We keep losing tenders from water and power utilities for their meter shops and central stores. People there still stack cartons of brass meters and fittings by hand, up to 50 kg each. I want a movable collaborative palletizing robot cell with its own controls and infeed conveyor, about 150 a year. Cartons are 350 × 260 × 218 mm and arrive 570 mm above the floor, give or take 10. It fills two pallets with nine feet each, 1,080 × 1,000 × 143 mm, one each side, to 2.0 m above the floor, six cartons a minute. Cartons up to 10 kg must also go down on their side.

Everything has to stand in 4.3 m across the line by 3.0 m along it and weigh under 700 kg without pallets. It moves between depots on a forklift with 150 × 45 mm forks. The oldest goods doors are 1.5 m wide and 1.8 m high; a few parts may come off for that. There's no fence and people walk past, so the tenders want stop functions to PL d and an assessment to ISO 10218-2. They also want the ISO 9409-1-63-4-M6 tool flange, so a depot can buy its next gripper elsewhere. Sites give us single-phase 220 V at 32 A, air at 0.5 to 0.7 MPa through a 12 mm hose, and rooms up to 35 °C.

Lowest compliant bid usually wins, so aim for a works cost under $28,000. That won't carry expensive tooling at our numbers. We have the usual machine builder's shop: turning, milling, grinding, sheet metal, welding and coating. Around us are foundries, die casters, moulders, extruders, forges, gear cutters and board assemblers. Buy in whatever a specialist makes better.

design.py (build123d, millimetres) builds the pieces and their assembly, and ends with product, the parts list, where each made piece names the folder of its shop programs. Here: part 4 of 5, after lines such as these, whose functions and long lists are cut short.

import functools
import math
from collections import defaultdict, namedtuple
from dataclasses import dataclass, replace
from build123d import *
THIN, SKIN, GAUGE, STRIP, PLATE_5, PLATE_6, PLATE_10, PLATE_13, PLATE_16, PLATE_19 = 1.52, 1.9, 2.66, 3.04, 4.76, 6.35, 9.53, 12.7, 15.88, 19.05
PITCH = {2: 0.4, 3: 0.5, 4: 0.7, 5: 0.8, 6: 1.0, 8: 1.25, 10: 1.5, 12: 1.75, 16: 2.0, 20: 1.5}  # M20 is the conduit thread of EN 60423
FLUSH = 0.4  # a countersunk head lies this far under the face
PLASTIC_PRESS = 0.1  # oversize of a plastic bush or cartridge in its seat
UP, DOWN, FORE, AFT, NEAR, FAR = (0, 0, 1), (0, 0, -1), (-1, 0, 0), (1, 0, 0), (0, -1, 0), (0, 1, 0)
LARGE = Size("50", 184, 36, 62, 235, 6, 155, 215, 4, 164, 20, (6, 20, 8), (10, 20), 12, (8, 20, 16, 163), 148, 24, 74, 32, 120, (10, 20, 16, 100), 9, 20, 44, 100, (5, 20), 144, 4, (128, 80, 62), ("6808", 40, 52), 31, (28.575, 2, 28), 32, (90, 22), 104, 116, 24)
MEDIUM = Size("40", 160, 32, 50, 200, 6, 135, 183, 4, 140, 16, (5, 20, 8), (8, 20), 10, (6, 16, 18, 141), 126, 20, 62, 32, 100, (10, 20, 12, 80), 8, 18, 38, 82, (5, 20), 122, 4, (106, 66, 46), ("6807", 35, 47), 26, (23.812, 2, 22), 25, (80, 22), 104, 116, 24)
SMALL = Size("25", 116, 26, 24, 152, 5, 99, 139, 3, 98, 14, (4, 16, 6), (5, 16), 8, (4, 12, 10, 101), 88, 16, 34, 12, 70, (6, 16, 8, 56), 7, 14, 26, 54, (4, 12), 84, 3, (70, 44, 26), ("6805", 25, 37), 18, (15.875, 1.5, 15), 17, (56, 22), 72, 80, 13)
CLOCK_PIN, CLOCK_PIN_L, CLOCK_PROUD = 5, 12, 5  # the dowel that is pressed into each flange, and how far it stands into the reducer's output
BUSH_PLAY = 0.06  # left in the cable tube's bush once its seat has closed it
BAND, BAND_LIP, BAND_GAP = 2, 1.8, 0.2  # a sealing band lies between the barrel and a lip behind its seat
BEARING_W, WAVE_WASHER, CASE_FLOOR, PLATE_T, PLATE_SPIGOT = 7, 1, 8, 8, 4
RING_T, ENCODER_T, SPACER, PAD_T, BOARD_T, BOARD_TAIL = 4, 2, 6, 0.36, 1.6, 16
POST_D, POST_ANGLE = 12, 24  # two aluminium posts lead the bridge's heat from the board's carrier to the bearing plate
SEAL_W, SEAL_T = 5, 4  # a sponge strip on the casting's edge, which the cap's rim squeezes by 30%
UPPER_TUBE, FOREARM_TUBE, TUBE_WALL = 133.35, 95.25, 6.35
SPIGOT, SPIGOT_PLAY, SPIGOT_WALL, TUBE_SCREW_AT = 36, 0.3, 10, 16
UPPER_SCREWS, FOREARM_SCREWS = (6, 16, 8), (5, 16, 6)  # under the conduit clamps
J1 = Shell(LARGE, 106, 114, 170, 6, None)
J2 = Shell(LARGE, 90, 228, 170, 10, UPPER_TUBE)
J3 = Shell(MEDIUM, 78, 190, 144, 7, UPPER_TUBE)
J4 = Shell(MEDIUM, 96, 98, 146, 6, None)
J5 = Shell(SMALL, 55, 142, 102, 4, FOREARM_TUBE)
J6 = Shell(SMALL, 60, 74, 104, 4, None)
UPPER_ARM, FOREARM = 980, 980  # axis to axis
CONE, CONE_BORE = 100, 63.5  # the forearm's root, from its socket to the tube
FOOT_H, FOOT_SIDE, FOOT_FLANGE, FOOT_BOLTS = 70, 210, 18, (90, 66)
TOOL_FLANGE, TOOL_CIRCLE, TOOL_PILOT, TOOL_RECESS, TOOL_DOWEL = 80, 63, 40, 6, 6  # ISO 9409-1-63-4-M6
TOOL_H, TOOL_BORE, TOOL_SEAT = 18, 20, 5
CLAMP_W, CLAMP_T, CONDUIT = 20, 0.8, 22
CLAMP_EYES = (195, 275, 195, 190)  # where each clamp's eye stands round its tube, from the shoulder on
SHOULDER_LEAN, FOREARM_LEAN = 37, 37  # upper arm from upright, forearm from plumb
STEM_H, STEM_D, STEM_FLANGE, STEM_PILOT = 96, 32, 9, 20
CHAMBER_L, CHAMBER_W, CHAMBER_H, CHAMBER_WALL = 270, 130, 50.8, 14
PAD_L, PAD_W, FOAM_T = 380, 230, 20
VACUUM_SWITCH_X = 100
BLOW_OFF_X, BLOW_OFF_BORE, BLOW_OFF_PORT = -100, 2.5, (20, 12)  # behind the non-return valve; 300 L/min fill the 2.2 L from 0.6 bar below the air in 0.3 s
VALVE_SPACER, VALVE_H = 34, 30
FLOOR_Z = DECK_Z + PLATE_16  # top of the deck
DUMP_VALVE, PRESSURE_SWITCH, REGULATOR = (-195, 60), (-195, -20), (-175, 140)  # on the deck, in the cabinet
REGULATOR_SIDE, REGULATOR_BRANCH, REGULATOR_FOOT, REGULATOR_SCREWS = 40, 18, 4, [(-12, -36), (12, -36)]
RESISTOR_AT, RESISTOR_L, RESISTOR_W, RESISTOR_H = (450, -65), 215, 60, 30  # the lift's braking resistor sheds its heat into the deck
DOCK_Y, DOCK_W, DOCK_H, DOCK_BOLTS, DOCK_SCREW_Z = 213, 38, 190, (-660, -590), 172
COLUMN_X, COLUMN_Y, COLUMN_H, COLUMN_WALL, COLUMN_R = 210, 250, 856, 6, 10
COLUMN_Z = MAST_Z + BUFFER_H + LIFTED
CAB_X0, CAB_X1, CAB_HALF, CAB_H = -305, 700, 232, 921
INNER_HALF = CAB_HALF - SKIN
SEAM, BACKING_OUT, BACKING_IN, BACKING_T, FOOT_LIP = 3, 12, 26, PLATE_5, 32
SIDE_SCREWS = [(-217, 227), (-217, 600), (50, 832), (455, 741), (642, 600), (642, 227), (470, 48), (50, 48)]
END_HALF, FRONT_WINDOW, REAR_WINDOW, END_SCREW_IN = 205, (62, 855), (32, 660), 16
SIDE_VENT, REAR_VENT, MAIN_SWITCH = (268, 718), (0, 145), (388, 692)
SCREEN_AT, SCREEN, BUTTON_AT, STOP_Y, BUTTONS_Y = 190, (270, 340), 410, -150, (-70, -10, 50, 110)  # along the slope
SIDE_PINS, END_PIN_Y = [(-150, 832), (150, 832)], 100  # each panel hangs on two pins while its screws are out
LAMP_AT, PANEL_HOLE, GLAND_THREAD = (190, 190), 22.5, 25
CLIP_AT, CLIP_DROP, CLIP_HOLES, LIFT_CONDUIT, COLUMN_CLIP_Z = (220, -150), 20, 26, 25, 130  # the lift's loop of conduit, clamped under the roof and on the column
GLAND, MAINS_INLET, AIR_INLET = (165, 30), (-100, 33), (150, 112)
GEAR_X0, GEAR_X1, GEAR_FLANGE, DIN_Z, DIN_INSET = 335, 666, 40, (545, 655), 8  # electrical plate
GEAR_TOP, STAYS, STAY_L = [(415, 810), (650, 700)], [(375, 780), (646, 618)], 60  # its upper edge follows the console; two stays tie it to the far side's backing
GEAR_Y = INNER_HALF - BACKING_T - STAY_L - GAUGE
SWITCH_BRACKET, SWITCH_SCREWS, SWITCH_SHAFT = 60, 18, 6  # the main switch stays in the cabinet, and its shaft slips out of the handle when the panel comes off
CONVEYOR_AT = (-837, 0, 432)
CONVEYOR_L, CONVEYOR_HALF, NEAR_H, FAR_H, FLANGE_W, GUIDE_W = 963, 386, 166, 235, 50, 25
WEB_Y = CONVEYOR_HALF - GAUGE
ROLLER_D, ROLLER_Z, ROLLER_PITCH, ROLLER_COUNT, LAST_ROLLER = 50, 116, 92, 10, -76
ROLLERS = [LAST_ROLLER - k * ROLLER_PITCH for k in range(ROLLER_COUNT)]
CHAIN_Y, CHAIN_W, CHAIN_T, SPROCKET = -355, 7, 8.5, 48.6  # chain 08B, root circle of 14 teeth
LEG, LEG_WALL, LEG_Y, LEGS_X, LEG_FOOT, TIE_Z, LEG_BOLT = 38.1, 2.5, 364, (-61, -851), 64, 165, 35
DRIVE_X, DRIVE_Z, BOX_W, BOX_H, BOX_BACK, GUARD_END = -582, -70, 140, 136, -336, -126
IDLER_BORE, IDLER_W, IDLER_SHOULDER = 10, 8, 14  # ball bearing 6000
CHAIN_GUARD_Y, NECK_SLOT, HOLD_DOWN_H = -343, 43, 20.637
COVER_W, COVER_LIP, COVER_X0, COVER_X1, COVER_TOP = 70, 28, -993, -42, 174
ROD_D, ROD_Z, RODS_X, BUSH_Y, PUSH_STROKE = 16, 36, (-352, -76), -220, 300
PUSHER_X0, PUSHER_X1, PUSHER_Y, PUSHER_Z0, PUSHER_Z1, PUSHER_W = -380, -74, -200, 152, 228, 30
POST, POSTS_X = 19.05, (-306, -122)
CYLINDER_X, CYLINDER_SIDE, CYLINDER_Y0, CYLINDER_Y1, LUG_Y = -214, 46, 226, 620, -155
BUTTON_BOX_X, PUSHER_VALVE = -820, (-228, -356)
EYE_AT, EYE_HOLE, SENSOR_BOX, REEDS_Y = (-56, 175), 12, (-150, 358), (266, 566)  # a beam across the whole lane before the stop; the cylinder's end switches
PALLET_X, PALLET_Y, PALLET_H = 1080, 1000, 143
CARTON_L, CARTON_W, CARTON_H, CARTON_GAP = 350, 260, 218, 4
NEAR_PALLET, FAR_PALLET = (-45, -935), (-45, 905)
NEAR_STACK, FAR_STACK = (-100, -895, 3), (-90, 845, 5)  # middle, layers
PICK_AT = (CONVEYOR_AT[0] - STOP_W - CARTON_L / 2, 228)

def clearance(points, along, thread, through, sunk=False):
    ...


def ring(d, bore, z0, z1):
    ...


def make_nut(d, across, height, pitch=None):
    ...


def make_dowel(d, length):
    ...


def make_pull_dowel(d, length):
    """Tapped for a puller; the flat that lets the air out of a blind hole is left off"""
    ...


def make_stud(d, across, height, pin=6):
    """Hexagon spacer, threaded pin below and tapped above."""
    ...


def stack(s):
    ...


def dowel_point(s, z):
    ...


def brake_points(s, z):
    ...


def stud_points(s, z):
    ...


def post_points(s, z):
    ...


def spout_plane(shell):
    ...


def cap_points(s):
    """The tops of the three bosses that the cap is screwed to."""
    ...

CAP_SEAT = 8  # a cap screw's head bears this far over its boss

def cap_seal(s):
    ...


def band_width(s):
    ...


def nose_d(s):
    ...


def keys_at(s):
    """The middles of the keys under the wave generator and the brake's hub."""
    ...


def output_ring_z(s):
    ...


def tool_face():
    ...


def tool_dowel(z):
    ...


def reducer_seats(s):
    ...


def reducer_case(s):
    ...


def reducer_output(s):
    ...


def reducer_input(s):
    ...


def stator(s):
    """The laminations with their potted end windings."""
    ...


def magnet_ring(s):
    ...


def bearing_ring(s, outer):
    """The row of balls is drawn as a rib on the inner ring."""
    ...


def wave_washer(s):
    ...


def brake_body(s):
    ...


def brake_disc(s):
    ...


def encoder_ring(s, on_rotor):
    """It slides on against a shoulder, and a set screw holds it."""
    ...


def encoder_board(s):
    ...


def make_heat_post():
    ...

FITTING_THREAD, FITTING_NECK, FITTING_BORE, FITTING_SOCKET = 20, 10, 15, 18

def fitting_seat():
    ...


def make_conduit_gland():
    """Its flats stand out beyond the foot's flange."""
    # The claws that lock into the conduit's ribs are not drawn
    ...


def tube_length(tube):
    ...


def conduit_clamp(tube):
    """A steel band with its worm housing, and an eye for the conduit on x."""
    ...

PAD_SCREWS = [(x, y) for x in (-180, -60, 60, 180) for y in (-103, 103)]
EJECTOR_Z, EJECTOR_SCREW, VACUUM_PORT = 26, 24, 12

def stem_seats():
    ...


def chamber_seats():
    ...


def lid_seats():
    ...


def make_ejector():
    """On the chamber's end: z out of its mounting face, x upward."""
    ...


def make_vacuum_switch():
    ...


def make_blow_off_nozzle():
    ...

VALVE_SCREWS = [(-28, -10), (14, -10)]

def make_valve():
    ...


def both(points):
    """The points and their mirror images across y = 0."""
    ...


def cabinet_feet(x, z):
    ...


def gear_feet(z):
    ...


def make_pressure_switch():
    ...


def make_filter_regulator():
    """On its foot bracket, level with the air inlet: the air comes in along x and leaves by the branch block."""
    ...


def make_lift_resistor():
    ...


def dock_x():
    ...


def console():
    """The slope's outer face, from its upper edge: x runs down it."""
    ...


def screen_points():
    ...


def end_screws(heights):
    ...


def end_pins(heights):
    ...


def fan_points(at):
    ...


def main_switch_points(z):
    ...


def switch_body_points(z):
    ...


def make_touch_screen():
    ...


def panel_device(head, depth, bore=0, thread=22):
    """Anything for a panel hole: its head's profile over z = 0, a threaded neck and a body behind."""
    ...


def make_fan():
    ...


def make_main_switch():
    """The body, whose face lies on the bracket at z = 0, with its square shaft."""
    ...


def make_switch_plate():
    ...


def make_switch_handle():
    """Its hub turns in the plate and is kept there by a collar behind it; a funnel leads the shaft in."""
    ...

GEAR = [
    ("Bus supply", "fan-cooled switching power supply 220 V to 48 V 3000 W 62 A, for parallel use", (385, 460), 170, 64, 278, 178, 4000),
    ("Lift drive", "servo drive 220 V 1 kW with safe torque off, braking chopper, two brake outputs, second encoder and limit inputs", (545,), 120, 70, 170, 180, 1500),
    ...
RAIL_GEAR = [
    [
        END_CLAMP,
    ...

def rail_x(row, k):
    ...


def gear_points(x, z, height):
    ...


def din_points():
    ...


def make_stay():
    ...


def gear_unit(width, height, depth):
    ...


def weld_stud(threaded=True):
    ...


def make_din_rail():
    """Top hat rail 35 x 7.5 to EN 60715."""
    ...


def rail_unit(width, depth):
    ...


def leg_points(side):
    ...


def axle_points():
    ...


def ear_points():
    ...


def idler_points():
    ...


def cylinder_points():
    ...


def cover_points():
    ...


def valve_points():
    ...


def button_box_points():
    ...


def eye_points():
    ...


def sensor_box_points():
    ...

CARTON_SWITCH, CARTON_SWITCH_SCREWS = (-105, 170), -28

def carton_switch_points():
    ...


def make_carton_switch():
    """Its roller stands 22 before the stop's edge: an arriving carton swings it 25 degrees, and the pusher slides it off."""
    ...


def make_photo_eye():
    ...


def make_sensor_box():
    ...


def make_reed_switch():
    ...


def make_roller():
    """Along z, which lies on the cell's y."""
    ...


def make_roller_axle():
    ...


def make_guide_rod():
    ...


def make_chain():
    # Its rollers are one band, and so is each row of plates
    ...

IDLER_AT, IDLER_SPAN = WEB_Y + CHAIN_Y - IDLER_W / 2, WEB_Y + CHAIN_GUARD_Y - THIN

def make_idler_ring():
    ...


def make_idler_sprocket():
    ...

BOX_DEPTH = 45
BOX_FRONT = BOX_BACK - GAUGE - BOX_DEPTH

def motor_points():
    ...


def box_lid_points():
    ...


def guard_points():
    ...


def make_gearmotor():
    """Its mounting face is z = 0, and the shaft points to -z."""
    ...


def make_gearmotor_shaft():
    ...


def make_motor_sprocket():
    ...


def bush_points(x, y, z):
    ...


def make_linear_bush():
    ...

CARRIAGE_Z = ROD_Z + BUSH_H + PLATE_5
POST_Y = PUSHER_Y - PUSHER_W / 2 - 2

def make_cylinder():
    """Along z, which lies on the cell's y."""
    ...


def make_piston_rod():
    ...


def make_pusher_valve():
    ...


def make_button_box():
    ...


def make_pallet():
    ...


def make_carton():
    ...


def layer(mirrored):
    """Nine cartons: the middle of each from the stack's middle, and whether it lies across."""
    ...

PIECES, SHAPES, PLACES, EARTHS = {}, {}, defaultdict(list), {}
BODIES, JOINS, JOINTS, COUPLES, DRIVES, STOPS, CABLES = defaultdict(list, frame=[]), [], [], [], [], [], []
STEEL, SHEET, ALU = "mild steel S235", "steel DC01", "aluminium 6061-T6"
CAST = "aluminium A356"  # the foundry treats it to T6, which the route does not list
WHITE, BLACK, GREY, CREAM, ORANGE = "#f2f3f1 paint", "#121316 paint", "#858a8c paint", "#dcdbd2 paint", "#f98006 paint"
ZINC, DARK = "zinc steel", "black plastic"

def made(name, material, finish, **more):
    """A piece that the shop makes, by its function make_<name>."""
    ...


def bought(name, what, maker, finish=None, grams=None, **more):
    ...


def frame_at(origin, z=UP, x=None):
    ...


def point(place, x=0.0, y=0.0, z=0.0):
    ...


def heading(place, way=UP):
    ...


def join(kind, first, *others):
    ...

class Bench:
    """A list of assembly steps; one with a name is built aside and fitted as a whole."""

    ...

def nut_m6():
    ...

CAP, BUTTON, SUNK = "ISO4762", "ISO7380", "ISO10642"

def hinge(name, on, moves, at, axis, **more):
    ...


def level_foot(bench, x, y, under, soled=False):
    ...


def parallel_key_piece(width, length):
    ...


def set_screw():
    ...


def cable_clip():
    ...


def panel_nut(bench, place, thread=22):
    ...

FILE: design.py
def build_cabinet(cell):
    floor = Pos(0, 0, FLOOR_Z)
    gear, face = Bench("electrical plate"), floor * Plane.XZ.offset(-GEAR_Y).location
    plate = gear.fit((made("Electrical plate", "galvanised steel DX51D", ZINC), floor))
    gear.clinch(plate, 5, face, din_points(), -GAUGE, DOWN)
    gear.earth("plate", plate, face * Pos(GEAR_X1 - 46, sum(DIN_Z) / 2))
    for name, what, xs, z, w, h, depth, grams in GEAR:
        for x in xs:
            gear.fit((bought(name, what, lambda: gear_unit(w, h, depth), "aluminium" if "supply" in name or "filter" in name else "dark grey plastic", grams), face * Pos(x, z)), way=NEAR)
            gear.through(BUTTON, 5, 8, face, gear_points(x, z, h), -GAUGE, UP)
    for row, z in zip(RAIL_GEAR, DIN_Z):
        place = face * Pos((GEAR_X0 + GEAR_X1) / 2, z)
        rail = gear.fit((bought("Mounting rail", "top hat rail 35 x 7.5", make_din_rail, ZINC, 110), place), way=NEAR)
        units = [gear.fit((bought(name, what, lambda: rail_unit(w, depth), "#e0b020 plastic" if "safety r" in what else "light grey plastic", grams), face * Pos(rail_x(row, k), z)), way=AFT, travel=GEAR_X1 - rail_x(row, k) + w) for k, (name, what, w, depth, grams) in enumerate(row)]
        join("clamp", rail, units[0], units[-1])
        gear.screws(BUTTON, 5, 8, place, "Mounting rail")
    cell.mount(gear, UP, 60)
    cell.through(CAP, 6, 16, floor, gear_feet(0), GAUGE)
    dump = bought("Dump valve", "soft-start and exhaust valve 3/2, normally closed, 24 V 3 W, G1/4, spool monitored", make_valve, DARK, 260)
    gauge = bought("Pressure switch", "pressure switch 24 V, 0.1 to 1 MPa, set to 0.45", make_pressure_switch, "dark grey plastic", 110)
    for piece, at in ((dump, DUMP_VALVE), (gauge, PRESSURE_SWITCH)):
        cell.fit((piece, floor * Pos(*at)), way=UP)
        cell.through(CAP, 4, 35, floor * Pos(*at), VALVE_SCREWS, VALVE_H)
    regulator = bought("Filter regulator", "air filter-regulator G1/4, 5 um, 1000 L/min, set to 0.5 MPa, with gauge, hand drain and foot bracket; 12 mm in, 8, 6 and 4 mm out", make_filter_regulator, "dark grey plastic", 420)
    cell.fit((regulator, floor * Pos(*REGULATOR)), way=UP)
    cell.through(CAP, 4, 12, floor * Pos(*REGULATOR), REGULATOR_SCREWS, REGULATOR_FOOT)
    resistor = bought("Lift resistor", "aluminium-housed braking resistor 50 ohm 300 W, with thermal switch", make_lift_resistor, "aluminium", 700)
    cell.fit((resistor, floor * Pos(*RESISTOR_AT)), way=UP)
    cell.screws(CAP, 4, 10, floor * Pos(*RESISTOR_AT), resistor)

    shell = Bench("cabinet")
    side_at = lambda y: floor * Plane.XZ.offset(-y).location
    end_at = lambda x: floor * Plane.YZ.offset(x).location
    isolator = side_at(BACKING_T + STRIP - INNER_HALF) * Pos(*MAIN_SWITCH)
    roof = shell.fit((made("Roof", SHEET, GREY), floor))
    walls = shell.fit((made("Front wall", SHEET, GREY), floor), (made("Rear wall", SHEET, GREY), floor), way=DOWN)
    join("weld", roof, *walls)  # butt and corner seams, ground flush
    join("weld", walls[0], shell.fit((made("Front backing", STEEL, BLACK), end_at(CAB_X0 + SKIN)), way=AFT))  # spot welds
    join("weld", walls[1], shell.fit((made("Rear backing", STEEL, BLACK), end_at(CAB_X1 - SKIN - BACKING_T)), way=FORE))
    for frame_y, backing_y, out in ((-INNER_HALF, BACKING_T - INNER_HALF, NEAR), (CAB_HALF, INNER_HALF, FAR)):
        side = Bench(f"cabinet side at {frame_y:.0f}")
        frame = side.fit((made("Side frame", SHEET, GREY), side_at(frame_y)))
        behind = side.fit((made("Side backing", STEEL, BLACK), side_at(backing_y)), way=tuple(-Vector(out)))
        join("weld", frame, roof, *walls, behind)
        if out == NEAR:
            join("weld", behind, side.fit((made("Switch bracket", STEEL, BLACK), isolator), way=FAR, travel=20))
        shell.mount(side, out, 60)
    shell.fit((bought("Main switch", "main switch 2-pole 230 V 40 A, with a square shaft for a door coupling", make_main_switch, DARK, 220), isolator), way=FAR, travel=30)
    shell.through(BUTTON, 4, 8, isolator, switch_body_points(0), STRIP)
    shell.earth("roof", roof, floor * frame_at((170, 60, CAB_H - SKIN), DOWN, FORE))
    shell.on_studs(roof, cable_clip(), floor * frame_at((*CLIP_AT, CAB_H - SKIN), DOWN, AFT))
    slope = floor * console().location
    shell.fit((bought("Touch screen", "touch screen 15 inch 24 V 20 W", make_touch_screen, "dark grey plastic", 2800), slope * Pos(SCREEN_AT)), way=heading(slope))
    shell.through(BUTTON, 4, 8, slope, screen_points(), -SKIN, UP)
    stop = bought("Emergency stop", "emergency stop button 22 mm, two break contacts 24 V", lambda: panel_device([(15, 0), (15, 12), (10, 14), (10, 22), (20, 24), (20, 32), (12, 37)], 48), "#d0201c plastic", 70)
    flush_button = lambda: panel_device([(14.5, 0), (14.5, 6), (11, 8), (11, 10)], 42)
    buttons = [bought("Push button", "push button 22 mm 24 V", flush_button, "chrome", 40)] * 3 + [bought("Release button", "hold-to-run push button 22 mm 60 V DC 2 A", flush_button, "chrome", 40)]
    lamp = bought("Signal lamp", "LED signal lamp 24 V 2 W, 22 mm stem", lambda: panel_device([(19, 0), (19, 16), (17.5, 17), (17.5, 70), (14, 75)], 20), "#d9d8d0 plastic", 60)
    gland = bought("Cable gland", f"cable gland M{GLAND_THREAD} x 1.5 with a five-hole insert", lambda: panel_device([(17, 0), (17, 6), (14, 6), (14, 10), (17, 10), (17, 24), (12, 30)], 13, 17.5, GLAND_THREAD), DARK, 25)
    inlet = bought("Mains socket", "circular mains inlet socket M22, 3-pole 250 V 32 A", lambda: panel_device([(14, 0), (14, 3), (11, 3), (11, 18), (9, 18), (9, 6)], 24), DARK, 45)
    devices = [(stop, slope * Pos(BUTTON_AT, STOP_Y))] + [(button, slope * Pos(BUTTON_AT, y)) for button, y in zip(buttons, BUTTONS_Y)] + [(lamp, floor * Pos(x, y, CAB_H)) for x, y in both([LAMP_AT])]
    for piece, place in devices + [(piece, floor * frame_at((CAB_X0, *at), FORE)) for piece, at in ((gland, GLAND), (inlet, MAINS_INLET))]:
        shell.fit((piece, place), way=heading(place))
        panel_nut(shell, place, GLAND_THREAD if piece == gland else 22)
    cell.mount(shell, UP, 1350)
    for x, out in ((CAB_X0 + 20, -80), (CAB_X1 - 20, 80)):
        feet = cell.through(CAP, 6, 16, floor, cabinet_feet(x, 0), SKIN)
        cell.steps[-1] = {"put": feet, "path": [(0, 0, 200), (out, 0, 0)]}  # in through the end's window
    for at in STAYS:
        cell.fit((bought("Stay", f"steel hexagon spacer M4 x {STAY_L}, tapped at both ends", make_stay, ZINC), face * Pos(*at, -GAUGE - STAY_L)), way=DOWN if at == STAYS[0] else FORE, travel=40)
    stays = cell.through(BUTTON, 4, 8, face, STAYS, 0)
    cell.steps[-1] = {"put": stays, "path": [(0, -200, 0), (-150, 0, -200), (0, -300, 0)]}  # in through the near window
    cell.screws(SUNK, 4, 12, side_at(INNER_HALF), "Side backing")

    earth_at = {"Switch panel": (540, 470), "Side panel": (290, 640), "Front panel": (-120, 150), "Rear panel": (-100, 470)}
    pins_at = {"Front panel": end_pins(FRONT_WINDOW), "Rear panel": end_pins(REAR_WINDOW)}
    pin = bought("Weld pin", "weld pin ISO 13918 UT 6 x 12", lambda: weld_stud(False), "copper", material="mild steel S235")
    # The rear fan blows in and the side fan out: 85 m3/h carry off 400 W at 15 degrees over the room
    fan = bought("Fan", "fan 120 x 120 x 38, 24 V 6 W, with filter", make_fan, DARK, 260)
    for name, place, screws, vent, outer in (("Switch panel", side_at(-INNER_HALF), SIDE_SCREWS, SIDE_VENT, SKIN), ("Side panel", side_at(CAB_HALF), SIDE_SCREWS, None, 0), ("Front panel", end_at(CAB_X0), end_screws(FRONT_WINDOW), None, 0), ("Rear panel", end_at(CAB_X1 - SKIN), end_screws(REAR_WINDOW), REAR_VENT, SKIN)):
        door, out = Bench(name.lower()), heading(place, UP if outer else DOWN)
        sheet = door.fit((made(name, SHEET, GREY), place))
        door.earth(name, sheet, place * frame_at((*earth_at[name], SKIN - outer), DOWN if outer else UP, NEAR))
        inward = DOWN if outer else UP
        join("weld", sheet, *door.fit(*[(pin, place * frame_at((*p, SKIN - outer), inward)) for p in pins_at.get(name, SIDE_PINS)], way=heading(place, inward), travel=15))
        if vent:
            door.fit((fan, place * Pos(*vent) * Rot(180, 0, 0)), way=heading(place, DOWN))
            door.through(BUTTON, 4, 12, place, fan_points(vent), SKIN)
        if name == "Switch panel":
            door.clinch(sheet, 4, place, main_switch_points(0), 0, DOWN)
            what, switch = f"door coupling handle for a {SWITCH_SHAFT} mm square shaft, lockable, lets the panel off only when off", place * Pos(*MAIN_SWITCH, SKIN)
            door.fit((bought("Main switch plate", what, make_switch_plate, DARK, 60), switch), (bought("Main switch handle", what, make_switch_handle, "#d0201c plastic", 30), switch), way=out, travel=20)
            door.screws(BUTTON, 4, 12, switch, "Main switch plate")
        if name == "Front panel":
            inlet = place * frame_at((*AIR_INLET, 0), DOWN)
            door.fit((bought("Air inlet", "bulkhead push-in fitting M22 x 1.5, 12 mm", lambda: panel_device([(14, 0), (14, 6), (10, 6), (10, 18)], 26, 12.2), "chrome", 60), inlet), way=out)
            panel_nut(door, inlet)
        cell.mount(door, out, 90)
        cell.through(BUTTON, 4, 8, place, screws, outer, DOWN if outer else UP)


# An axis of the arm: the casting, the link that carries it and the link on its output, the motor, the reducer, the brake's N m, its speed and range
Axle = namedtuple("Axle", "name number shell case_link output_link watts ratio brake speed range")
RATED_RPM, TOP_RPM, OVERLOAD, EFFICIENCY = {LARGE: 2000, MEDIUM: 1400, SMALL: 3000}, 3500, 3, 0.75

# Kind, rated torque and torque in speeding up; a drive is rated at the lesser of motor and reducer
# The elbow bears 480 N m up to the seventh layer, and 660 for the seconds in which the forearm lies level
# A rating holds for 5.4 million output turns; ten million cycles with 50 kg are 2 million turns, at a mean of 950 N m in the shoulder and 540 in the elbow
REDUCERS = {LARGE: ("three-disc cycloidal", 1170, 1960), MEDIUM: ("three-disc cycloidal", 615, 1030), SMALL: ("strain wave", 87, 204)}
AXES = [
    Axle("base", 1, J1, "shoulder", "column", 1000, 100, 5, 180, (-180, 180)),
    Axle("shoulder", 2, J2, "upper arm", "shoulder", 2000, 160, 15, 120, (-180 - SHOULDER_LEAN, 180 - SHOULDER_LEAN)),
    Axle("elbow", 3, J3, "upper arm", "elbow", 1000, 120, 8, 150, (SHOULDER_LEAN + FOREARM_LEAN - 360, SHOULDER_LEAN + FOREARM_LEAN)),
    Axle("forearm roll", 4, J4, "elbow", "forearm", 1000, 120, 8, 150, (-180, 180)),
    Axle("wrist pitch", 5, J5, "forearm", "wrist", 400, 100, 3, 210, (-180 - FOREARM_LEAN, 180 - FOREARM_LEAN)),
    Axle("tool roll", 6, J6, "wrist", "hand", 400, 100, 3, 210, (-180, 180)),
]
MODULE_GRAMS = {LARGE: (5400, 2900, 1500, 3300, 950, 820), MEDIUM: (3200, 1700, 900, 1730, 560, 650), SMALL: (800, 480, 170, 420, 120, 270)}  # reducer case, output, input, stator, magnets, brake


def arm_frames():
    """For each axis, the place of its casting, and the same turned as its output stands."""
    upper, fore = Vector(UP).rotate(Axis.Y, -SHOULDER_LEAN), Vector(DOWN).rotate(Axis.Y, FOREARM_LEAN)
    up, far = Vector(UP), Vector(FAR)
    p1 = Vector(0, 0, COLUMN_Z + COLUMN_H + PLATE_19 + FOOT_H - stack(LARGE).seam + J1.height)
    p2 = p1 + far * (J1.reach - stack(LARGE).seam + J2.height)
    p3 = p2 + upper * UPPER_ARM
    p4 = p3 - far * (J3.height - stack(MEDIUM).seam + J4.reach)
    p5 = p4 + fore * FOREARM
    p6 = p5 + far * (J5.height - stack(SMALL).seam + J6.reach)
    rows = [(p1, J1, up, far, AFT), (p2, J2, far, upper, up), (p3, J3, far, -upper, -fore), (p4, J4, -fore, far, far), (p5, J5, -far, -fore, up), (p6, J6, up, -far, AFT)]
    return [(frame_at(p - z * shell.height, z, x), frame_at(p - z * shell.height, z, out)) for p, shell, z, x, out in rows]


def build_joint(axle, place, out):
    """A casting with its drive module and output flange, built on the bench."""
    s, z, n, tag = axle.shell.size, stack(axle.shell.size), axle.shell.size.name, f"J{axle.number}"
    link, driven, spin = axle.case_link, axle.output_link, f"{axle.name} rotor"
    back, front, at = heading(place), heading(place, DOWN), lambda height: place * Pos(0, 0, height)
    grams = MODULE_GRAMS[s]

    rotor = Bench(f"{tag} rotor", spin)
    shaft = rotor.fit((made(f"Rotor shaft {n}", "steel C45", "steel"), place))
    motor = f"frameless servo motor {s.stator[0]} mm, 48 V {axle.watts} W at {RATED_RPM[s]} rpm, {TOP_RPM} rpm at most"
    magnets = rotor.fit((bought(f"Motor rotor {n} {axle.watts} W", motor, lambda: magnet_ring(s), "steel", grams[4]), at(z.stator)), way=back, travel=120)
    join("glue", shaft, magnets)
    what = f"thin-section ball bearing {s.bearing[1]} x {s.bearing[2]} x {BEARING_W}, shielded"
    for height, way in ((z.floor - BEARING_W, front), (z.case_end - PLATE_SPIGOT, back)):
        inner = (bought(f"Bearing {s.bearing[0]} inner ring", what, lambda: bearing_ring(s, False), "steel"), at(height))
        rings = rotor.fit(inner, (bought(f"Bearing {s.bearing[0]} outer ring", what, lambda: bearing_ring(s, True), "steel"), at(height), link), way=way)
        join("press", shaft, rings[0])
    keys = [(parallel_key_piece(*s.key), place * frame_at(((nose_d(s) - s.key[0]) / 2, 0, height), AFT, UP), spin) for height in keys_at(s)]
    rotor.fit(keys[0], way=heading(place, AFT), travel=12)

    module = Bench(f"{tag} module", link)
    kind, lasting, starting = REDUCERS[s]
    what, unit = f"hollow {kind} reducer {s.barrel - 2 * BAND - 1} mm, {axle.ratio}:1, {lasting} N m rated, {starting} N m in speeding up, with output bearing and oil seal", f"Reducer {n}-{axle.ratio}"
    _, output, wave = module.fit((bought(f"{unit} case", what, lambda: reducer_case(s), "blackened steel", grams[0]), place), (bought(f"{unit} output", what, lambda: reducer_output(s), "steel", grams[1]), out, driven), (bought(f"{unit} input", what, lambda: reducer_input(s), "steel", grams[2]), place, spin))
    case = module.fit((made(f"Motor case {n}", ALU, "aluminium"), place), way=back)
    winding = module.fit((bought(f"Stator {n} {axle.watts} W", motor, lambda: stator(s), "copper", grams[3]), at(z.stator)), way=back, travel=90)
    join("glue", case, winding)
    module.mount(rotor, back, 140)
    module.fit((bought(f"Wave washer {n}", f"wave spring washer for bearing {s.bearing[0]}, free height 2.5", lambda: wave_washer(s), "blackened steel", material="spring steel"), at(z.case_end - PLATE_SPIGOT + BEARING_W)), way=back)
    module.fit((made(f"Bearing plate {n}", ALU, "aluminium"), place), way=back)
    module.screws(CAP, s.case_screw, 10 * math.ceil((z.plate - s.gear + 2 * s.case_screw) / 10), place, f"Bearing plate {n}")
    what = f"spring-applied brake {s.brake[0]} mm, {axle.brake} N m, 48 V 7 W, bore {nose_d(s)}"
    brake, lining = ("Base brake", "Base brake disc") if axle.shell is J1 else (f"Brake {n}", f"Brake disc {n}")
    module.fit(keys[1], way=heading(place, AFT), travel=12)
    module.fit((bought(brake, what, lambda: brake_body(s), "blackened steel", grams[5] * 0.85), at(z.plate)), (bought(lining, what, lambda: brake_disc(s), "steel", grams[5] * 0.15), at(z.plate), spin), way=back)
    module.through(CAP, 3, 25, place, brake_points(s, 0), z.brake - 3)

    def encoder(name, kind, grams, height, body):
        piece = bought(f"{name} encoder ring {n}", f"{kind} magnetic encoder ring {s.bearing[2] + 2} mm on a hub", lambda: encoder_ring(s, body == spin), "dark grey plastic", grams)
        module.fit((piece, at(height), body), way=back)
        seat = (nose_d(s) / 2 - 0.49 if body == spin else s.tube[2] / 2 - 0.01) + 4
        module.fit((bought("Set screw M2x4", "ISO4026 M2x4", lambda: ring(2, 0, -4, 0)), at(height) * frame_at((0, seat, RING_T / 2), FAR), body), way=heading(place, FAR), travel=20)

    encoder("Motor", "incremental", 25, z.brake + 1, spin)
    tube = module.fit((made(f"Cable tube {n}", ALU, "aluminium"), out, driven), way=back, travel=s.length)
    join("glue", output, tube)  # retaining compound
    height = z.encoder - z.plate
    module.fit(*[(bought(f"Stud M3x{height}", f"brass hexagon spacer M3 x {height}", lambda: make_stud(3, 5, height), "brass"), place * Pos(*p)) for p in stud_points(s, z.plate)], way=back, travel=45)
    module.fit(*[(bought("Heat post", f"round aluminium spacer {POST_D} x {z.carrier - z.plate}, M3 pin and thread", make_heat_post, "aluminium", material=ALU), place * Pos(*p)) for p in post_points(s, z.plate)], way=back, travel=45)
    module.fit((bought(f"Encoder board {n}", f"two-sided magnetic encoder read head 3.3 V, {s.studs + 8} mm", lambda: encoder_board(s), "#1c5a30 plastic", 25), at(z.encoder)), way=back)
    encoder("Output", "absolute", 35, output_ring_z(s), driven)

    joint = Bench(f"{tag} joint", link)
    joint.fit((made(f"{tag} housing", CAST, WHITE), place))
    joint.mount(module, front, s.length)
    joint.screws(CAP, s.bolts[0], s.bolts[1], place, reducer_seats(s))
    joint.fit(*[(bought(f"Spacer {SPACER}", f"brass spacer sleeve 6 x 3.2 x {SPACER}", lambda: ring(6, 3.2, 0, SPACER), "brass"), place * Pos(*p)) for p in stud_points(s, z.encoder + ENCODER_T)], way=back, travel=20)
    carrier, board = Bench(f"{tag} carrier", link), "25" if s is SMALL else "50"
    plate = carrier.fit((made(f"Board carrier {n}", "aluminium 5052-H32", "aluminium"), at(z.carrier)))
    bush = bought(f"Tube bush {n}", f"polymer plain bearing {s.tube[2]} x {s.bush} x 3", lambda: ring(s.bush + PLASTIC_PRESS, s.tube[2] + PLASTIC_PRESS + BUSH_PLAY, 0, 3), "dark grey plastic", material="acetal (POM)")
    join("press", plate, carrier.fit((bush, at(z.carrier)), way=back, travel=10))
    joint.mount(carrier, back, 60)
    joint.screws(SUNK, 3, 8, at(z.carrier), f"Board carrier {n}")
    joint.fit((made(f"Thermal pad {board}", "silicone", "light grey plastic"), at(z.carrier + STRIP)), way=back)
    joint.fit((made(f"Driver board {board}", "FR4", "#1c5a30 plastic"), at(z.driver)), way=back)
    joint.through(CAP, 3, 18, place, stud_points(s, 0), z.driver + BOARD_T)

    # The clocking dowel is pressed into the loose flange on an anvil, and slips into the reducer
    pinned = Bench(f"{tag} flange", driven)
    flange = made("Tool flange", "aluminium 7075-T6", "aluminium") if axle.shell is J6 else made(f"Output flange {n}", "aluminium 7075-T6", "aluminium")
    fitted = pinned.fit((flange, out))
    dowel = bought(f"Dowel {CLOCK_PIN}x{CLOCK_PIN_L}", f"ISO2338 {CLOCK_PIN}x{CLOCK_PIN_L}", lambda: make_dowel(CLOCK_PIN, CLOCK_PIN_L))
    join("press", fitted, pinned.fit((dowel, out * Pos(*dowel_point(s, z.face + CLOCK_PROUD - CLOCK_PIN_L)[0])), way=back, travel=20))
    joint.mount(pinned, front, 60)
    joint.screws(*((SUNK, s.output_bolts[0], 30) if axle.shell is J6 else (CAP, *s.output_bolts[:2])), out, flange, driven)
    if axle.shell is J6:
        pin = bought(f"Dowel {TOOL_DOWEL}x12", f"ISO2338 {TOOL_DOWEL}x12", lambda: make_dowel(TOOL_DOWEL, 12))
        join("press", fitted, joint.fit((pin, out * Pos(*tool_dowel(tool_face() - 6)[0]), driven), way=front, travel=12))

    parent_first = axle.number > 2
    hinge(axle.name, *((link, driven) if parent_first else (driven, link)), point(place), {1: UP, 2: NEAR, 3: NEAR, 4: front, 5: NEAR, 6: UP}[axle.number], range=list(axle.range))
    hinge(spin, link, spin, point(place, z=z.floor), JOINTS[-1]["axis"])
    COUPLES.append({"follows": spin, "drive": axle.name, "ratio": -axle.ratio if parent_first else axle.ratio, "between": [wave, output], "unit": True})
    geared = round(axle.watts / (RATED_RPM[s] * math.pi / 30) * axle.ratio * EFFICIENCY)
    DRIVES.append({"joint": axle.name, "by": [winding, magnets], "rated": min(geared, lasting), "peak": min(OVERLOAD * geared, starting), "speed": axle.speed, "brake": True})
    return joint


def build_arm(cell):
    frames = arm_frames()
    foot = Pos(0, 0, COLUMN_Z + COLUMN_H + PLATE_19)
    cell.fit((made("Arm foot", CAST, WHITE), foot, "column"), way=UP)
    cell.screws(CAP, 10, 35, foot, "Arm foot", "column")
    fitting = bought("Conduit gland", f"conduit gland M{FITTING_THREAD} x {PITCH[FITTING_THREAD]} with locking claws, for {CONDUIT} mm corrugated conduit", make_conduit_gland, DARK, 12, material="PA6")
    cell.fit((fitting, foot * fitting_seat().location, "column"), way=FORE, travel=20)
    joint = lambda k: build_joint(AXES[k], *frames[k])

    def close(k, piece, place):
        """Screws and pins an output flange to the socket that it was reamed with, mark on mark, and stretches the band over both."""
        s, link = AXES[k].shell.size, AXES[k].output_link
        cell.screws(SUNK, s.radial[0], s.radial[1], place, piece, link)
        pin = bought("Dowel {}x{}".format(*s.pins), "hardened pull dowel ISO 8735 {} x {}".format(*s.pins), lambda: make_pull_dowel(*s.pins), "steel", material="bearing steel 100Cr6")
        for h in SHAPES[piece].holes:
            if h.matched:
                seat = place * frame_at(Vector(h.at) + Vector(h.along) * FLUSH, h.along)
                join("press", cell.fit((pin, seat, link), way=heading(seat, DOWN), travel=s.pins[1] + 4), f"Output flange {s.name}-{k % 2 + 1}", f"{piece}-1")
        cell.fit((made(f"Sealing band {s.name}", "silicone", "#e6e7e5 plastic"), frames[k][1] * Pos(0, 0, -BAND_GAP - band_width(s)), link), in_place="opened")

    def sleeve(name, tube, place, link, way):
        return cell.fit((made(name, ALU, WHITE), place, link), way=way, travel=SPIGOT + 20)

    cell.mount(joint(0), UP, 50)
    close(0, "Arm foot", foot)
    cell.mount(joint(1), FAR, 50)
    close(1, "J1 housing", frames[0][0])
    upper = frames[1][0] * spout_plane(J2).offset(J2.reach).location
    join("glue", sleeve("Upper arm tube", UPPER_TUBE, upper, "upper arm", heading(upper)), "J2 housing-1", "J3 housing-1")
    cell.mount(joint(2), heading(upper), SPIGOT + 20)
    cell.screws(SUNK, *UPPER_SCREWS[:2], upper, "Upper arm tube", "upper arm")
    cell.mount(joint(3), NEAR, 50)
    close(2, "J4 housing", frames[3][0])
    root = frames[3][1] * Pos(0, 0, stack(MEDIUM).seam)
    cell.fit((made("Forearm root", ALU, WHITE), root, "forearm"), way=heading(root, DOWN))
    close(3, "Forearm root", root)
    fore = root * frame_at((0, 0, -CONE), DOWN, AFT)
    join("glue", sleeve("Forearm tube", FOREARM_TUBE, fore, "forearm", heading(fore)), "Forearm root-1", "J5 housing-1")
    cell.mount(joint(4), heading(fore), SPIGOT + 20)
    cell.screws(SUNK, *FOREARM_SCREWS[:2], fore, "Forearm tube", "forearm")
    cell.mount(joint(5), FAR, 50)
    close(4, "J6 housing", frames[5][0])
    cell.fit((made("Tool band", "silicone", "#e6e7e5 plastic"), frames[5][1] * Pos(0, 0, stack(SMALL).face - TOOL_SEAT), "hand"), in_place="opened")

    for axle, (place, _) in zip(AXES, frames):
        s = axle.shell.size
        seal = bought(f"Cap seal {s.name}", f"self-adhesive EPDM sponge strip {SEAL_W} x {SEAL_T}, cut to length", lambda: cap_seal(s), "black rubber", material="foam")
        join("glue", f"J{axle.number} housing-1", cell.fit((seal, place, axle.case_link), way=heading(place), travel=70))
        cell.fit((made(f"Cap {s.name}", "ABS", "#0c0c0e plastic"), place, axle.case_link), way=heading(place), travel=70)
        if axle.shell is not J6:
            cell.screws(CAP, s.cap_screw, 16 if s.cap_screw == 4 else 14, place, clearance([(x, y, z + CAP_SEAT) for x, y, z in cap_points(s)], DOWN, s.cap_screw, 0), axle.case_link)
    build_valve(cell, frames[5][0])
    build_gripper(cell, frames[5][1] * Pos(0, 0, tool_face() - STEM_H))
    ends = [(tube, place, link, z) for tube, place, link in ((UPPER_TUBE, upper, "upper arm"), (FOREARM_TUBE, fore, "forearm")) for z in (TUBE_SCREW_AT, tube_length(tube) - TUBE_SCREW_AT)]
    for (tube, place, link, height), angle in zip(ends, CLAMP_EYES):
        clamp = bought(f"Conduit clamp {tube:.0f}", f"stainless band clamp {tube:.0f} x {CLAMP_W} with conduit eye", lambda: conduit_clamp(tube), "stainless steel", 110, material="stainless steel 304", flexible=True)
        join("clamp", cell.fit((clamp, place * Pos(0, 0, height) * Rot(0, 0, angle), link), in_place="opened"), "Upper arm tube-1" if tube == UPPER_TUBE else "Forearm tube-1")


def build_valve(cell, place):
    """The vacuum valve stands on a plate over the last cap, on studs that also hold the cap."""
    s, top = SMALL, SMALL.length + VALVE_SPACER
    for x, y, z in cap_points(s):
        height = top - z - CAP_SEAT
        cell.fit((bought(f"Cap stud M3x{height}", f"steel hexagon spacer M3 x {height}, pin 14 long", lambda: make_stud(3, 5, height, 14), ZINC), place * Pos(x, y, z + CAP_SEAT), "wrist"), way=UP, travel=height + 20)
    carrier = Bench("valve plate", "wrist")
    carrier.clinch(carrier.fit((made("Valve plate", "aluminium 5052-H32", "aluminium"), place * Pos(0, 0, top))), 4, place, VALVE_SCREWS, top, DOWN)
    cell.mount(carrier, UP, 60)
    cell.through(CAP, 3, 8, place, cap_points(s), top + STRIP, body="wrist")
    cell.fit((bought("Vacuum valve", "twin solenoid valve 2 x 2/2, suction normally open and blow-off normally closed, 24 V 6 W, G1/4", make_valve, DARK, 220), place * Pos(0, 0, top + STRIP), "wrist"), way=UP)
    cell.through(CAP, 4, 35, place, VALVE_SCREWS, top + STRIP + VALVE_H, body="wrist")


def build_gripper(cell, stem):
    shank = cell.fit((made("Gripper stem", ALU, "aluminium"), stem, "hand"), way=DOWN)
    cell.screws(CAP, 6, 20, stem, stem_seats(), "hand")
    chamber = stem * Pos(0, 0, -CHAMBER_H)
    box = cell.fit((made("Vacuum chamber", ALU, "#eef1f2 paint"), chamber, "hand"), way=DOWN)
    cell.screws(CAP, 6, 18, chamber, chamber_seats(), "hand")
    lid = chamber * Pos(0, 0, -PLATE_6)
    cover = cell.fit((made("Gripper lid", ALU, "#eef1f2 paint"), lid, "hand"), way=DOWN)
    cell.screws(SUNK, 5, 16, lid, lid_seats(), "hand")
    plate = cell.fit((made("Suction plate", ALU, "#eef1f2 paint"), lid * Pos(0, 0, -PLATE_16), "hand"), way=DOWN)
    cell.through(BUTTON, 5, 16, lid, PAD_SCREWS, PLATE_6, body="hand")
    join("glue", plate, cell.fit((made("Foam pad", "foam", "black rubber"), lid * Pos(0, 0, -PLATE_16 - FOAM_T), "hand"), way=DOWN))
    end = chamber * frame_at((-CHAMBER_L / 2, 0, EJECTOR_Z), FORE, UP)
    # It shuts when the air fails, and keeps the chamber's vacuum; what the blow-off brings in over the air's pressure leaves by it. Its flap is not drawn
    join("press", box, cell.fit((bought("Non-return valve", f"push-in check valve cartridge {VACUUM_PORT} mm, for vacuum", lambda: ring(VACUUM_PORT + PLASTIC_PRESS, 8, -12, 0), "white plastic", 3, material="acetal (POM)"), end, "hand"), way=FORE, travel=20))
    cell.fit((bought("Vacuum switch", "vacuum switch 24 V, M10 with sealing ring, set to 0.4 bar below the air", make_vacuum_switch, "dark grey plastic", 25), chamber * Pos(VACUUM_SWITCH_X, 0, CHAMBER_H), "hand"), way=UP, travel=15)
    cell.fit((bought("Blow-off nozzle", f"swivel push-in elbow M10 with sealing ring, for 6 mm tube, {BLOW_OFF_BORE} mm orifice", make_blow_off_nozzle, "chrome", 18), chamber * Pos(BLOW_OFF_X, 0, CHAMBER_H), "hand"), way=UP, travel=15)
    ejector = cell.fit((bought("Ejector", "vacuum ejector with 2 mm nozzle and silencer, 0.5 MPa, draws 130 L/min", make_ejector, "#d8c9a8 paint", 180), end, "hand"), way=FORE)
    cell.through(CAP, 4, 30, end, [(0, -EJECTOR_SCREW), (0, EJECTOR_SCREW)], 22, body="hand")
    join("glue", box, shank, cover, ejector)
    join("glue", cover, plate)

def build_conveyor(cell):
    home, line = Pos(*CONVEYOR_AT), Bench("conveyor")
    side_at = lambda y: home * Plane.XZ.offset(-y).location
    along_y = lambda x, y, z: home * frame_at((x, y, z), FAR, AFT)
    stands = []
    for x in LEGS_X:
        stand, at = Bench(f"stand at {x}"), CONVEYOR_AT[0] + x
        tie = stand.fit((made("Leg tie", STEEL, CREAM), frame_at((at, LEG / 2 - LEG_Y, TIE_Z), FAR, FORE)))
        for side in (1, -1):
            leg = stand.fit((made("Leg", STEEL, CREAM), Pos(at, side * LEG_Y, LEG_FOOT + PLATE_10) * Rot(0, 0, 90 - 90 * side)), way=(0, side, 0))
            head = stand.fit((made("Leg head", STEEL, CREAM), Pos(at, side * LEG_Y, CONVEYOR_AT[2] - PLATE_5)), way=UP)
            join("weld", leg, tie, head, stand.fit((made("Leg sole", STEEL, CREAM), Pos(at, side * LEG_Y, LEG_FOOT)), way=DOWN))
        for side in (1, -1):
            level_foot(stand, at, side * LEG_Y, LEG_FOOT)
        stands.append(stand)
    near, box = Bench("near side"), Bench("drive box")
    frame = near.fit((made("Near frame", STEEL, CREAM), home))
    near.clinch(frame, 6, home, leg_points(-1), GAUGE, UP)
    near.clinch(frame, 4, home, valve_points(), GAUGE, UP)
    near.clinch(frame, 5, side_at(-WEB_Y), cover_points(), 0, DOWN)
    case = box.fit((made("Drive box", STEEL, CREAM), home))
    box.clinch(case, 4, side_at(BOX_BACK), box_lid_points(), 0, DOWN)
    for side in (1, -1):
        box.clinch(case, 4, home * Plane.YZ.offset(DRIVE_X).location, guard_points(), side * (BOX_W / 2 - GAUGE), (0, 0, -side))
    box.earth("conveyor", case, home * frame_at((DRIVE_X + 57, BOX_BACK, DRIVE_Z + 10), FAR, UP))
    near.mount(box, DOWN, 60)
    join("weld", frame, case, near.fit((made("Chain guard", STEEL, CREAM), home), way=UP))
    line.mount(near, UP, 60)
    for stand in stands:
        line.mount(stand, DOWN, 60)
    line.through(CAP, 6, 12, home, leg_points(-1), -PLATE_5, UP)

    motor_face = along_y(DRIVE_X, BOX_BACK, DRIVE_Z)
    what = "geared motor 220 V 120 W three-phase, 12.5:1, 110 rpm 8.5 N m"
    motor = line.fit((bought("Gearmotor", what, make_gearmotor, "dark grey paint", 4300), motor_face), (bought("Gearmotor shaft", what, make_gearmotor_shaft, "steel", 220), motor_face, "conveyor motor"), way=FAR)
    line.through(CAP, 6, 12, side_at(BOX_BACK), motor_points(), GAUGE)
    wheel = Bench("motor sprocket", "conveyor motor")
    pinion = wheel.fit((bought("Motor sprocket", "sprocket 08B, 14 teeth, D-bore 15", make_motor_sprocket, "steel"), motor_face))
    wheel.fit((set_screw(), motor_face * frame_at((14, 0, -31), AFT)), way=AFT, travel=15)
    line.mount(wheel, NEAR, 40)
    what, idlers = "idler sprocket 08B, 10 teeth, on a sealed ball bearing, bore 10", []
    for k, (x, z) in enumerate(idler_points(), 1):
        idler, axle = Bench(f"idler {k} on its axle"), along_y(x, -WEB_Y, z)
        idler.fit((made("Idler axle", STEEL, "blackened steel"), axle))
        seat = axle * Pos(0, 0, IDLER_AT)
        idlers.append(idler.fit((bought("Idler sprocket", what, make_idler_sprocket, "steel", 45), seat, f"idler {k}"), (bought("Idler bearing ring", what, make_idler_ring, "steel", 10), seat), way=FAR, travel=20)[0])
        idler.fit((made("Idler collar", STEEL, "blackened steel"), seat * Pos(0, 0, IDLER_W)), way=FAR, travel=15)
        line.mount(idler, UP, 160)
        hinge(f"idler {k}", "frame", f"idler {k}", point(seat, z=IDLER_W / 2), FAR)
    line.through(BUTTON, 6, 50, side_at(-CONVEYOR_HALF), idler_points(), 0)
    line.fit(*[(nut_m6(), along_y(x, CHAIN_GUARD_Y, z)) for x, z in idler_points()], way=FAR, travel=15)

    slide = Bench("pusher slide", "pusher")
    slide.fit((made("Carriage", STEEL, ZINC), home))
    what = "long linear ball bush unit 16 mm on its hardened shaft"
    for x in RODS_X:
        slide.fit((bought("Linear bush", what, make_linear_bush, "aluminium", 380), home * Pos(x, BUSH_Y, ROD_Z)), (bought("Guide rod", what, make_guide_rod, "chrome", 1200), along_y(x, 0, ROD_Z), "frame"), way=DOWN)
        slide.through(CAP, 5, 14, home, bush_points(x, BUSH_Y, 0), CARRIAGE_Z)
    line.mount(slide, FAR, 80)
    what, rollers = "sprocket conveyor roller 50 x 710, 08B 14 teeth, on ball bearings", []
    for k, x in enumerate(ROLLERS, 1):
        rollers.append(line.fit((bought("Roller", what, make_roller, "stainless steel", 1600), along_y(x, 0, ROLLER_Z), f"roller {k}"), (bought("Roller axle", what, make_roller_axle, ZINC, 680), along_y(x, 0, ROLLER_Z)), path=[(0, 4, 0), (0, 0, 90)])[0])
        hinge(f"roller {k}", "frame", f"roller {k}", point(home, x, 0, ROLLER_Z), FAR)
    line.through(BUTTON, 8, 16, side_at(-CONVEYOR_HALF), axle_points(), 0)
    chain = line.fit((bought("Chain", "roller chain 08B, endless", make_chain, "blackened steel", 1400), side_at(CHAIN_Y)), in_place="wound")
    far = Bench("far side")
    frame = far.fit((made("Far frame", STEEL, CREAM), home))
    far.clinch(frame, 6, home, leg_points(1), GAUGE, UP)
    far.clinch(frame, 6, side_at(WEB_Y), cylinder_points(), 0, UP)
    far.clinch(frame, 4, side_at(WEB_Y), button_box_points() + eye_points(), 0, UP)
    far.clinch(frame, 4, home, sensor_box_points(), GAUGE, UP)
    join("weld", frame, far.fit((made("Side guide", STEEL, CREAM), side_at(CONVEYOR_HALF - GUIDE_W)), way=NEAR))
    line.mount(far, FAR, 80)
    stop = Bench("end stop")
    channel = stop.fit((made("End stop", STEEL, CREAM), home))
    stop.clinch(channel, 4, home * Plane.YZ.location, carton_switch_points(), 0, UP)
    join("weld", channel, *[stop.fit((made("Stop ear", STEEL, CREAM), side_at(y)), way=way) for y, way in ((WEB_Y, FAR), (PLATE_6 - WEB_Y, NEAR))])
    place = home * frame_at((-GAUGE, *CARTON_SWITCH), FORE, UP)
    stop.fit((bought("Carton switch", "limit switch with roller lever, 24 V", make_carton_switch, "#1d3550 plastic", 120), place), way=FORE)
    stop.screws(CAP, 4, 30, place, "Carton switch")
    line.mount(stop, AFT, 70)
    line.through(CAP, 6, 12, home, leg_points(1), -PLATE_5, UP)
    line.through(BUTTON, 8, 16, side_at(CONVEYOR_HALF), axle_points(), 0, UP)
    for side in (1, -1):
        line.through(BUTTON, 6, 10, side_at(side * CONVEYOR_HALF), ear_points(), 0, (0, 0, side))

    blade = Bench("pusher blade", "pusher")
    channel = blade.fit((made("Pusher", STEEL, ORANGE), home))
    join("weld", channel, *blade.fit(*[(made("Pusher rib", STEEL, ORANGE), home * Plane.YZ.offset(x - GAUGE / 2).location) for x in (PUSHER_X0 + 6, *POSTS_X, PUSHER_X1 - 6)], way=NEAR))
    join("weld", channel, *blade.fit(*[(made("Pusher post", STEEL, ORANGE), home * Pos(x, POST_Y, CARRIAGE_Z)) for x in POSTS_X], way=DOWN))
    line.mount(blade, UP, 110)
    line.through(CAP, 8, 20, home, [(x, POST_Y) for x in POSTS_X], CARRIAGE_Z - PLATE_5, UP, "pusher")
    what, barrel = f"pneumatic cylinder 32 x {PUSH_STROKE} with mid flange", along_y(CYLINDER_X, 0, ROD_Z)
    cylinder = line.fit((bought("Cylinder", what, make_cylinder, "aluminium", 1300), barrel), (bought("Piston rod", what, make_piston_rod, "chrome", 400), barrel, "pusher"), way=FAR, travel=600)
    line.screws(CAP, 6, 18, barrel, "Cylinder")
    line.fit((bought("Nut M10", "ISO4032 M10", lambda: make_nut(10, 16, 8.4)), barrel * Pos(0, 0, LUG_Y - PLATE_5 - 8.4), "pusher"), way=NEAR, travel=20)

    cover = Bench("chain cover")
    join("weld", cover.fit((made("Chain cover", SHEET, ORANGE), home)), cover.fit((made("Cover end", SHEET, ORANGE), home), way=FORE), cover.fit((made("Hold down", STEEL, ORANGE), home * Pos(0, CHAIN_Y, COVER_TOP - THIN - HOLD_DOWN_H / 2)), way=DOWN))
    join("weld", "Chain cover-1", cover.fit((made("Cover comb", SHEET, ORANGE), side_at(CHAIN_GUARD_Y + 2 * THIN)), way=DOWN))
    line.mount(cover, UP, 180)
    line.through(BUTTON, 5, 8, side_at(-CONVEYOR_HALF), cover_points(), THIN)
    line.fit(*[(bought("Stud M4x45", "steel hexagon spacer M4 x 45", lambda: make_stud(4, 7, BOX_DEPTH), ZINC), side_at(BOX_BACK - GAUGE) * Pos(*p)) for p in box_lid_points()], way=NEAR)
    line.fit((made("Drive box lid", SHEET, ORANGE), home), way=NEAR)
    line.through(BUTTON, 4, 8, side_at(BOX_FRONT), box_lid_points(), THIN)
    guard = Bench("motor guard")
    join("weld", guard.fit((made("Motor guard", SHEET, CREAM), home)), guard.fit((made("Guard side", SHEET, CREAM), home * Plane.YZ.offset(DRIVE_X + BOX_W / 2).location), way=UP))
    line.mount(guard, DOWN, 150)
    for side in (1, -1):
        line.through(BUTTON, 4, 8, home * Plane.YZ.offset(DRIVE_X).location, guard_points(), side * (BOX_W / 2 + THIN), (0, 0, -side))
    place = home * frame_at((BUTTON_BOX_X, CONVEYOR_HALF, 160), FAR, FORE)
    line.fit((bought("Stop button box", "emergency stop button in box, two break contacts 24 V", make_button_box, "#f0c010 plastic", 180), place), way=FAR)
    line.screws(CAP, 4, 10, place, "Stop button box")
    place = home * Pos(*PUSHER_VALVE)
    line.fit((bought("Pusher valve", "solenoid valve 5/2, 24 V 3 W, G1/8, with a throttle silencer in each exhaust, set to 300 mm/s", make_pusher_valve, "light grey paint", 200), place), way=DOWN)
    line.screws(CAP, 4, 40, place, "Pusher valve")
    place = home * frame_at((EYE_AT[0], CONVEYOR_HALF, EYE_AT[1]), FAR, FORE)
    line.fit((bought("Photo eye", "time-of-flight photoelectric sensor 24 V, two outputs: carton within 600 mm, carton at the guide", make_photo_eye, "#1d3550 plastic", 30), place), way=FAR)
    line.screws(CAP, 4, 10, place, "Photo eye")
    place = home * Pos(*SENSOR_BOX)
    line.fit((bought("Sensor box", "sensor distributor 24 V, four M8 sockets", make_sensor_box, DARK, 60), place), way=DOWN)
    line.screws(CAP, 4, 22, place, "Sensor box")
    reed = bought("Reed switch", "cylinder switch 24 V, spring clip for the barrel's groove", make_reed_switch, DARK, 2)
    join("clamp", cylinder[0], *line.fit(*[(reed, barrel * Pos(0, 0, y)) for y in REEDS_Y], way=AFT, travel=10))

    for side in (1, -1):
        dock = Bench(f"dock at {side * DOCK_Y}")
        join("weld", dock.fit((made("Dock post", STEEL, BLACK), Pos(dock_x(), side * DOCK_Y))), dock.fit((made("Dock arm", STEEL, BLACK), Pos(0, side * DOCK_Y, FLOOR_Z)), way=AFT))
        cell.mount(dock, UP, 60)
        cell.through(CAP, 8, 20, Pos(0, side * DOCK_Y, FLOOR_Z), [(x, 0) for x in DOCK_BOLTS], PLATE_10)
    cell.mount(line, FORE, 600)
    for side in (1, -1):
        wall = frame_at((dock_x() - LEG / 2, side * DOCK_Y, DOCK_SCREW_Z), AFT)
        cell.through(CAP, 6, 12, wall, [(0, 0)], -LEG_WALL, UP)
        cell.steps[-1]["travel"] = 60
        cell.fit((nut_m6(), wall * Pos(0, 0, LEG_WALL)), path=[(10, 0, 0), (0, 0, 40)])

    hinge("conveyor", "frame", "conveyor motor", point(motor_face), FAR)
    COUPLES.extend({"follows": f"roller {k}", "drive": "conveyor", "between": [roller, pinion], "belt": chain} for k, roller in enumerate(rollers, 1))
    COUPLES.extend({"follows": f"idler {k}", "drive": "conveyor", "between": [idler, pinion], "belt": chain, "crossed": True} for k, idler in enumerate(idlers, 1))
    JOINTS.append({"name": "pusher", "type": "slide", "on": "frame", "moves": "pusher", "at": point(barrel), "axis": FAR, "range": [0, PUSH_STROKE]})
    DRIVES.extend([{"joint": "conveyor", "by": motor, "rated": 8.5, "peak": 15, "speed": 660}, {"joint": "pusher", "by": cylinder, "rated": 340, "peak": 480, "speed": 300}])


def build_load(cell):
    pallet = bought("Pallet", "nine-foot plastic pallet", make_pallet, "#1560e0 plastic", 7000, material="HDPE", prop=True)
    carton = bought("Carton", "filled carton 350 x 260 x 218", make_carton, "#cda67c paint", 5000, material="card", prop=True)
    for pallet_at, (x0, y0, layers) in ((NEAR_PALLET, NEAR_STACK), (FAR_PALLET, FAR_STACK)):  # each pallet stands free on the floor
        below = [(cell.fit((pallet, Pos(*pallet_at)), way=AFT, travel=300), *pallet_at, PALLET_X, PALLET_Y)]
        for k in range(layers):
            places = [(x0 + x, y0 + y, across) for x, y, across in layer(k % 2)]
            names = cell.fit(*[(carton, Pos(x, y, PALLET_H + k * CARTON_H) * Rot(0, 0, 90 * across)) for x, y, across in places], way=UP, travel=30)
            boxes = [(name, x, y, *((CARTON_W, CARTON_L) if across else (CARTON_L, CARTON_W))) for name, (x, y, across) in zip(names, places)]
            for name, x, y, l, w in boxes:
                join("rests", name, *[b[0] for b in below if abs(x - b[1]) < (l + b[3]) / 2 - 20 and abs(y - b[2]) < (w + b[4]) / 2 - 20])
            below = boxes
    cell.fit((carton, Pos(*PICK_AT, CONVEYOR_AT[2] + ROLLER_Z + ROLLER_D / 2), "carton"), way=UP, travel=100)
    JOINTS.append({"name": "carton", "type": "turn-slide", "on": "frame", "moves": "carton", "at": (0, 0, 800), "axis": UP, "range": {"slide": [0, 500], "turn": [0, 90]}, "after": {"carton.slide": 400}, "loose": True})


# ---------------------------------------------------------------- cables and hoses

# A cable with several cores is drawn as one, and its plugs and ferrules are left off
MAINS, SIGNAL, PLUS, MINUS, EARTH, MOTOR, HOSE = "black rubber", "grey plastic", "red plastic", "black plastic", "#7fb030 plastic", "orange plastic", "clear"
LIVE, NEUTRAL, CORE_6 = "brown plastic", "blue plastic", 5.3  # single cores of 6 mm2
BUS_WIRE, CAN_WIRE = (7.5, 7.5, 7.5, 7.5, 4.2, 4.2), 3  # to each joint in turn: fine-strand 180 C wire of 16 mm2, and of 4 mm2 behind the wrist's fuse
IN_FRONT = -40  # the cabinet's wires cross over in front of this y


def spot(body, place, at, way):
    """A point of a cable and the way that it runs there."""
    return body, point(place, *at), tuple(round(v, 4) for v in Vector(heading(place, way)).normalized())


def fixed(x, y, z, way, body="frame"):
    return spot(body, Pos(), (x, y, z), way)


def back(spots):
    return [(body, at, tuple(-v for v in way)) for body, at, way in spots[::-1]]


def cable(d, finish, *runs):
    CABLES.append({"d": d, "finish": finish, "through": [[body, list(at), list(way)] for run in runs for body, at, way in run]})


def out_of(name, at, way, copy=0, body="frame"):
    return [spot(body, PLACES[name][copy], at, way)]


def terminal(name, along=0.0, low=False, copy=0):
    """From a terminal of a unit on the electrical plate, out to the front."""
    size = SHAPES[name].bounding_box().size
    on_rail = any(name == unit[0] for row in RAIL_GEAR for unit in row)
    at = (along, -33 if low else 33, 0.7 * (size.Z + 3)) if on_rail else (along, size.Y / 2 - 14, size.Z - 8)
    x, _, z = point(PLACES[name][copy], *at)
    return out_of(name, at, UP, copy) + [fixed(x, IN_FRONT, z, NEAR)]


def jumper(d, finish, a, b):
    start, end = Vector(a[-1][1]), Vector(b[-1][1])
    middle = (start + end) / 2
    cable(d, finish, a, [fixed(middle.X, IN_FRONT - min(70, (end - start).length / 2), middle.Z, tuple(end - start))], back(b))


def earth_lug(name):
    return [spot("frame", EARTHS[name], (-24, 0, 3.2), FORE)]


def regulated(d):
    """The filter-regulator's outlet for a hose of that diameter."""
    x, y, z = (REGULATOR_SIDE + REGULATOR_BRANCH) / 2, -REGULATOR_BRANCH / 2, AIR_INLET[1]
    return out_of("Filter regulator", *{8: ((x, 0, z + REGULATOR_SIDE / 2), UP), 6: ((x, y, z - 10), NEAR), 4: ((x, y, z + 10), NEAR)}[d])
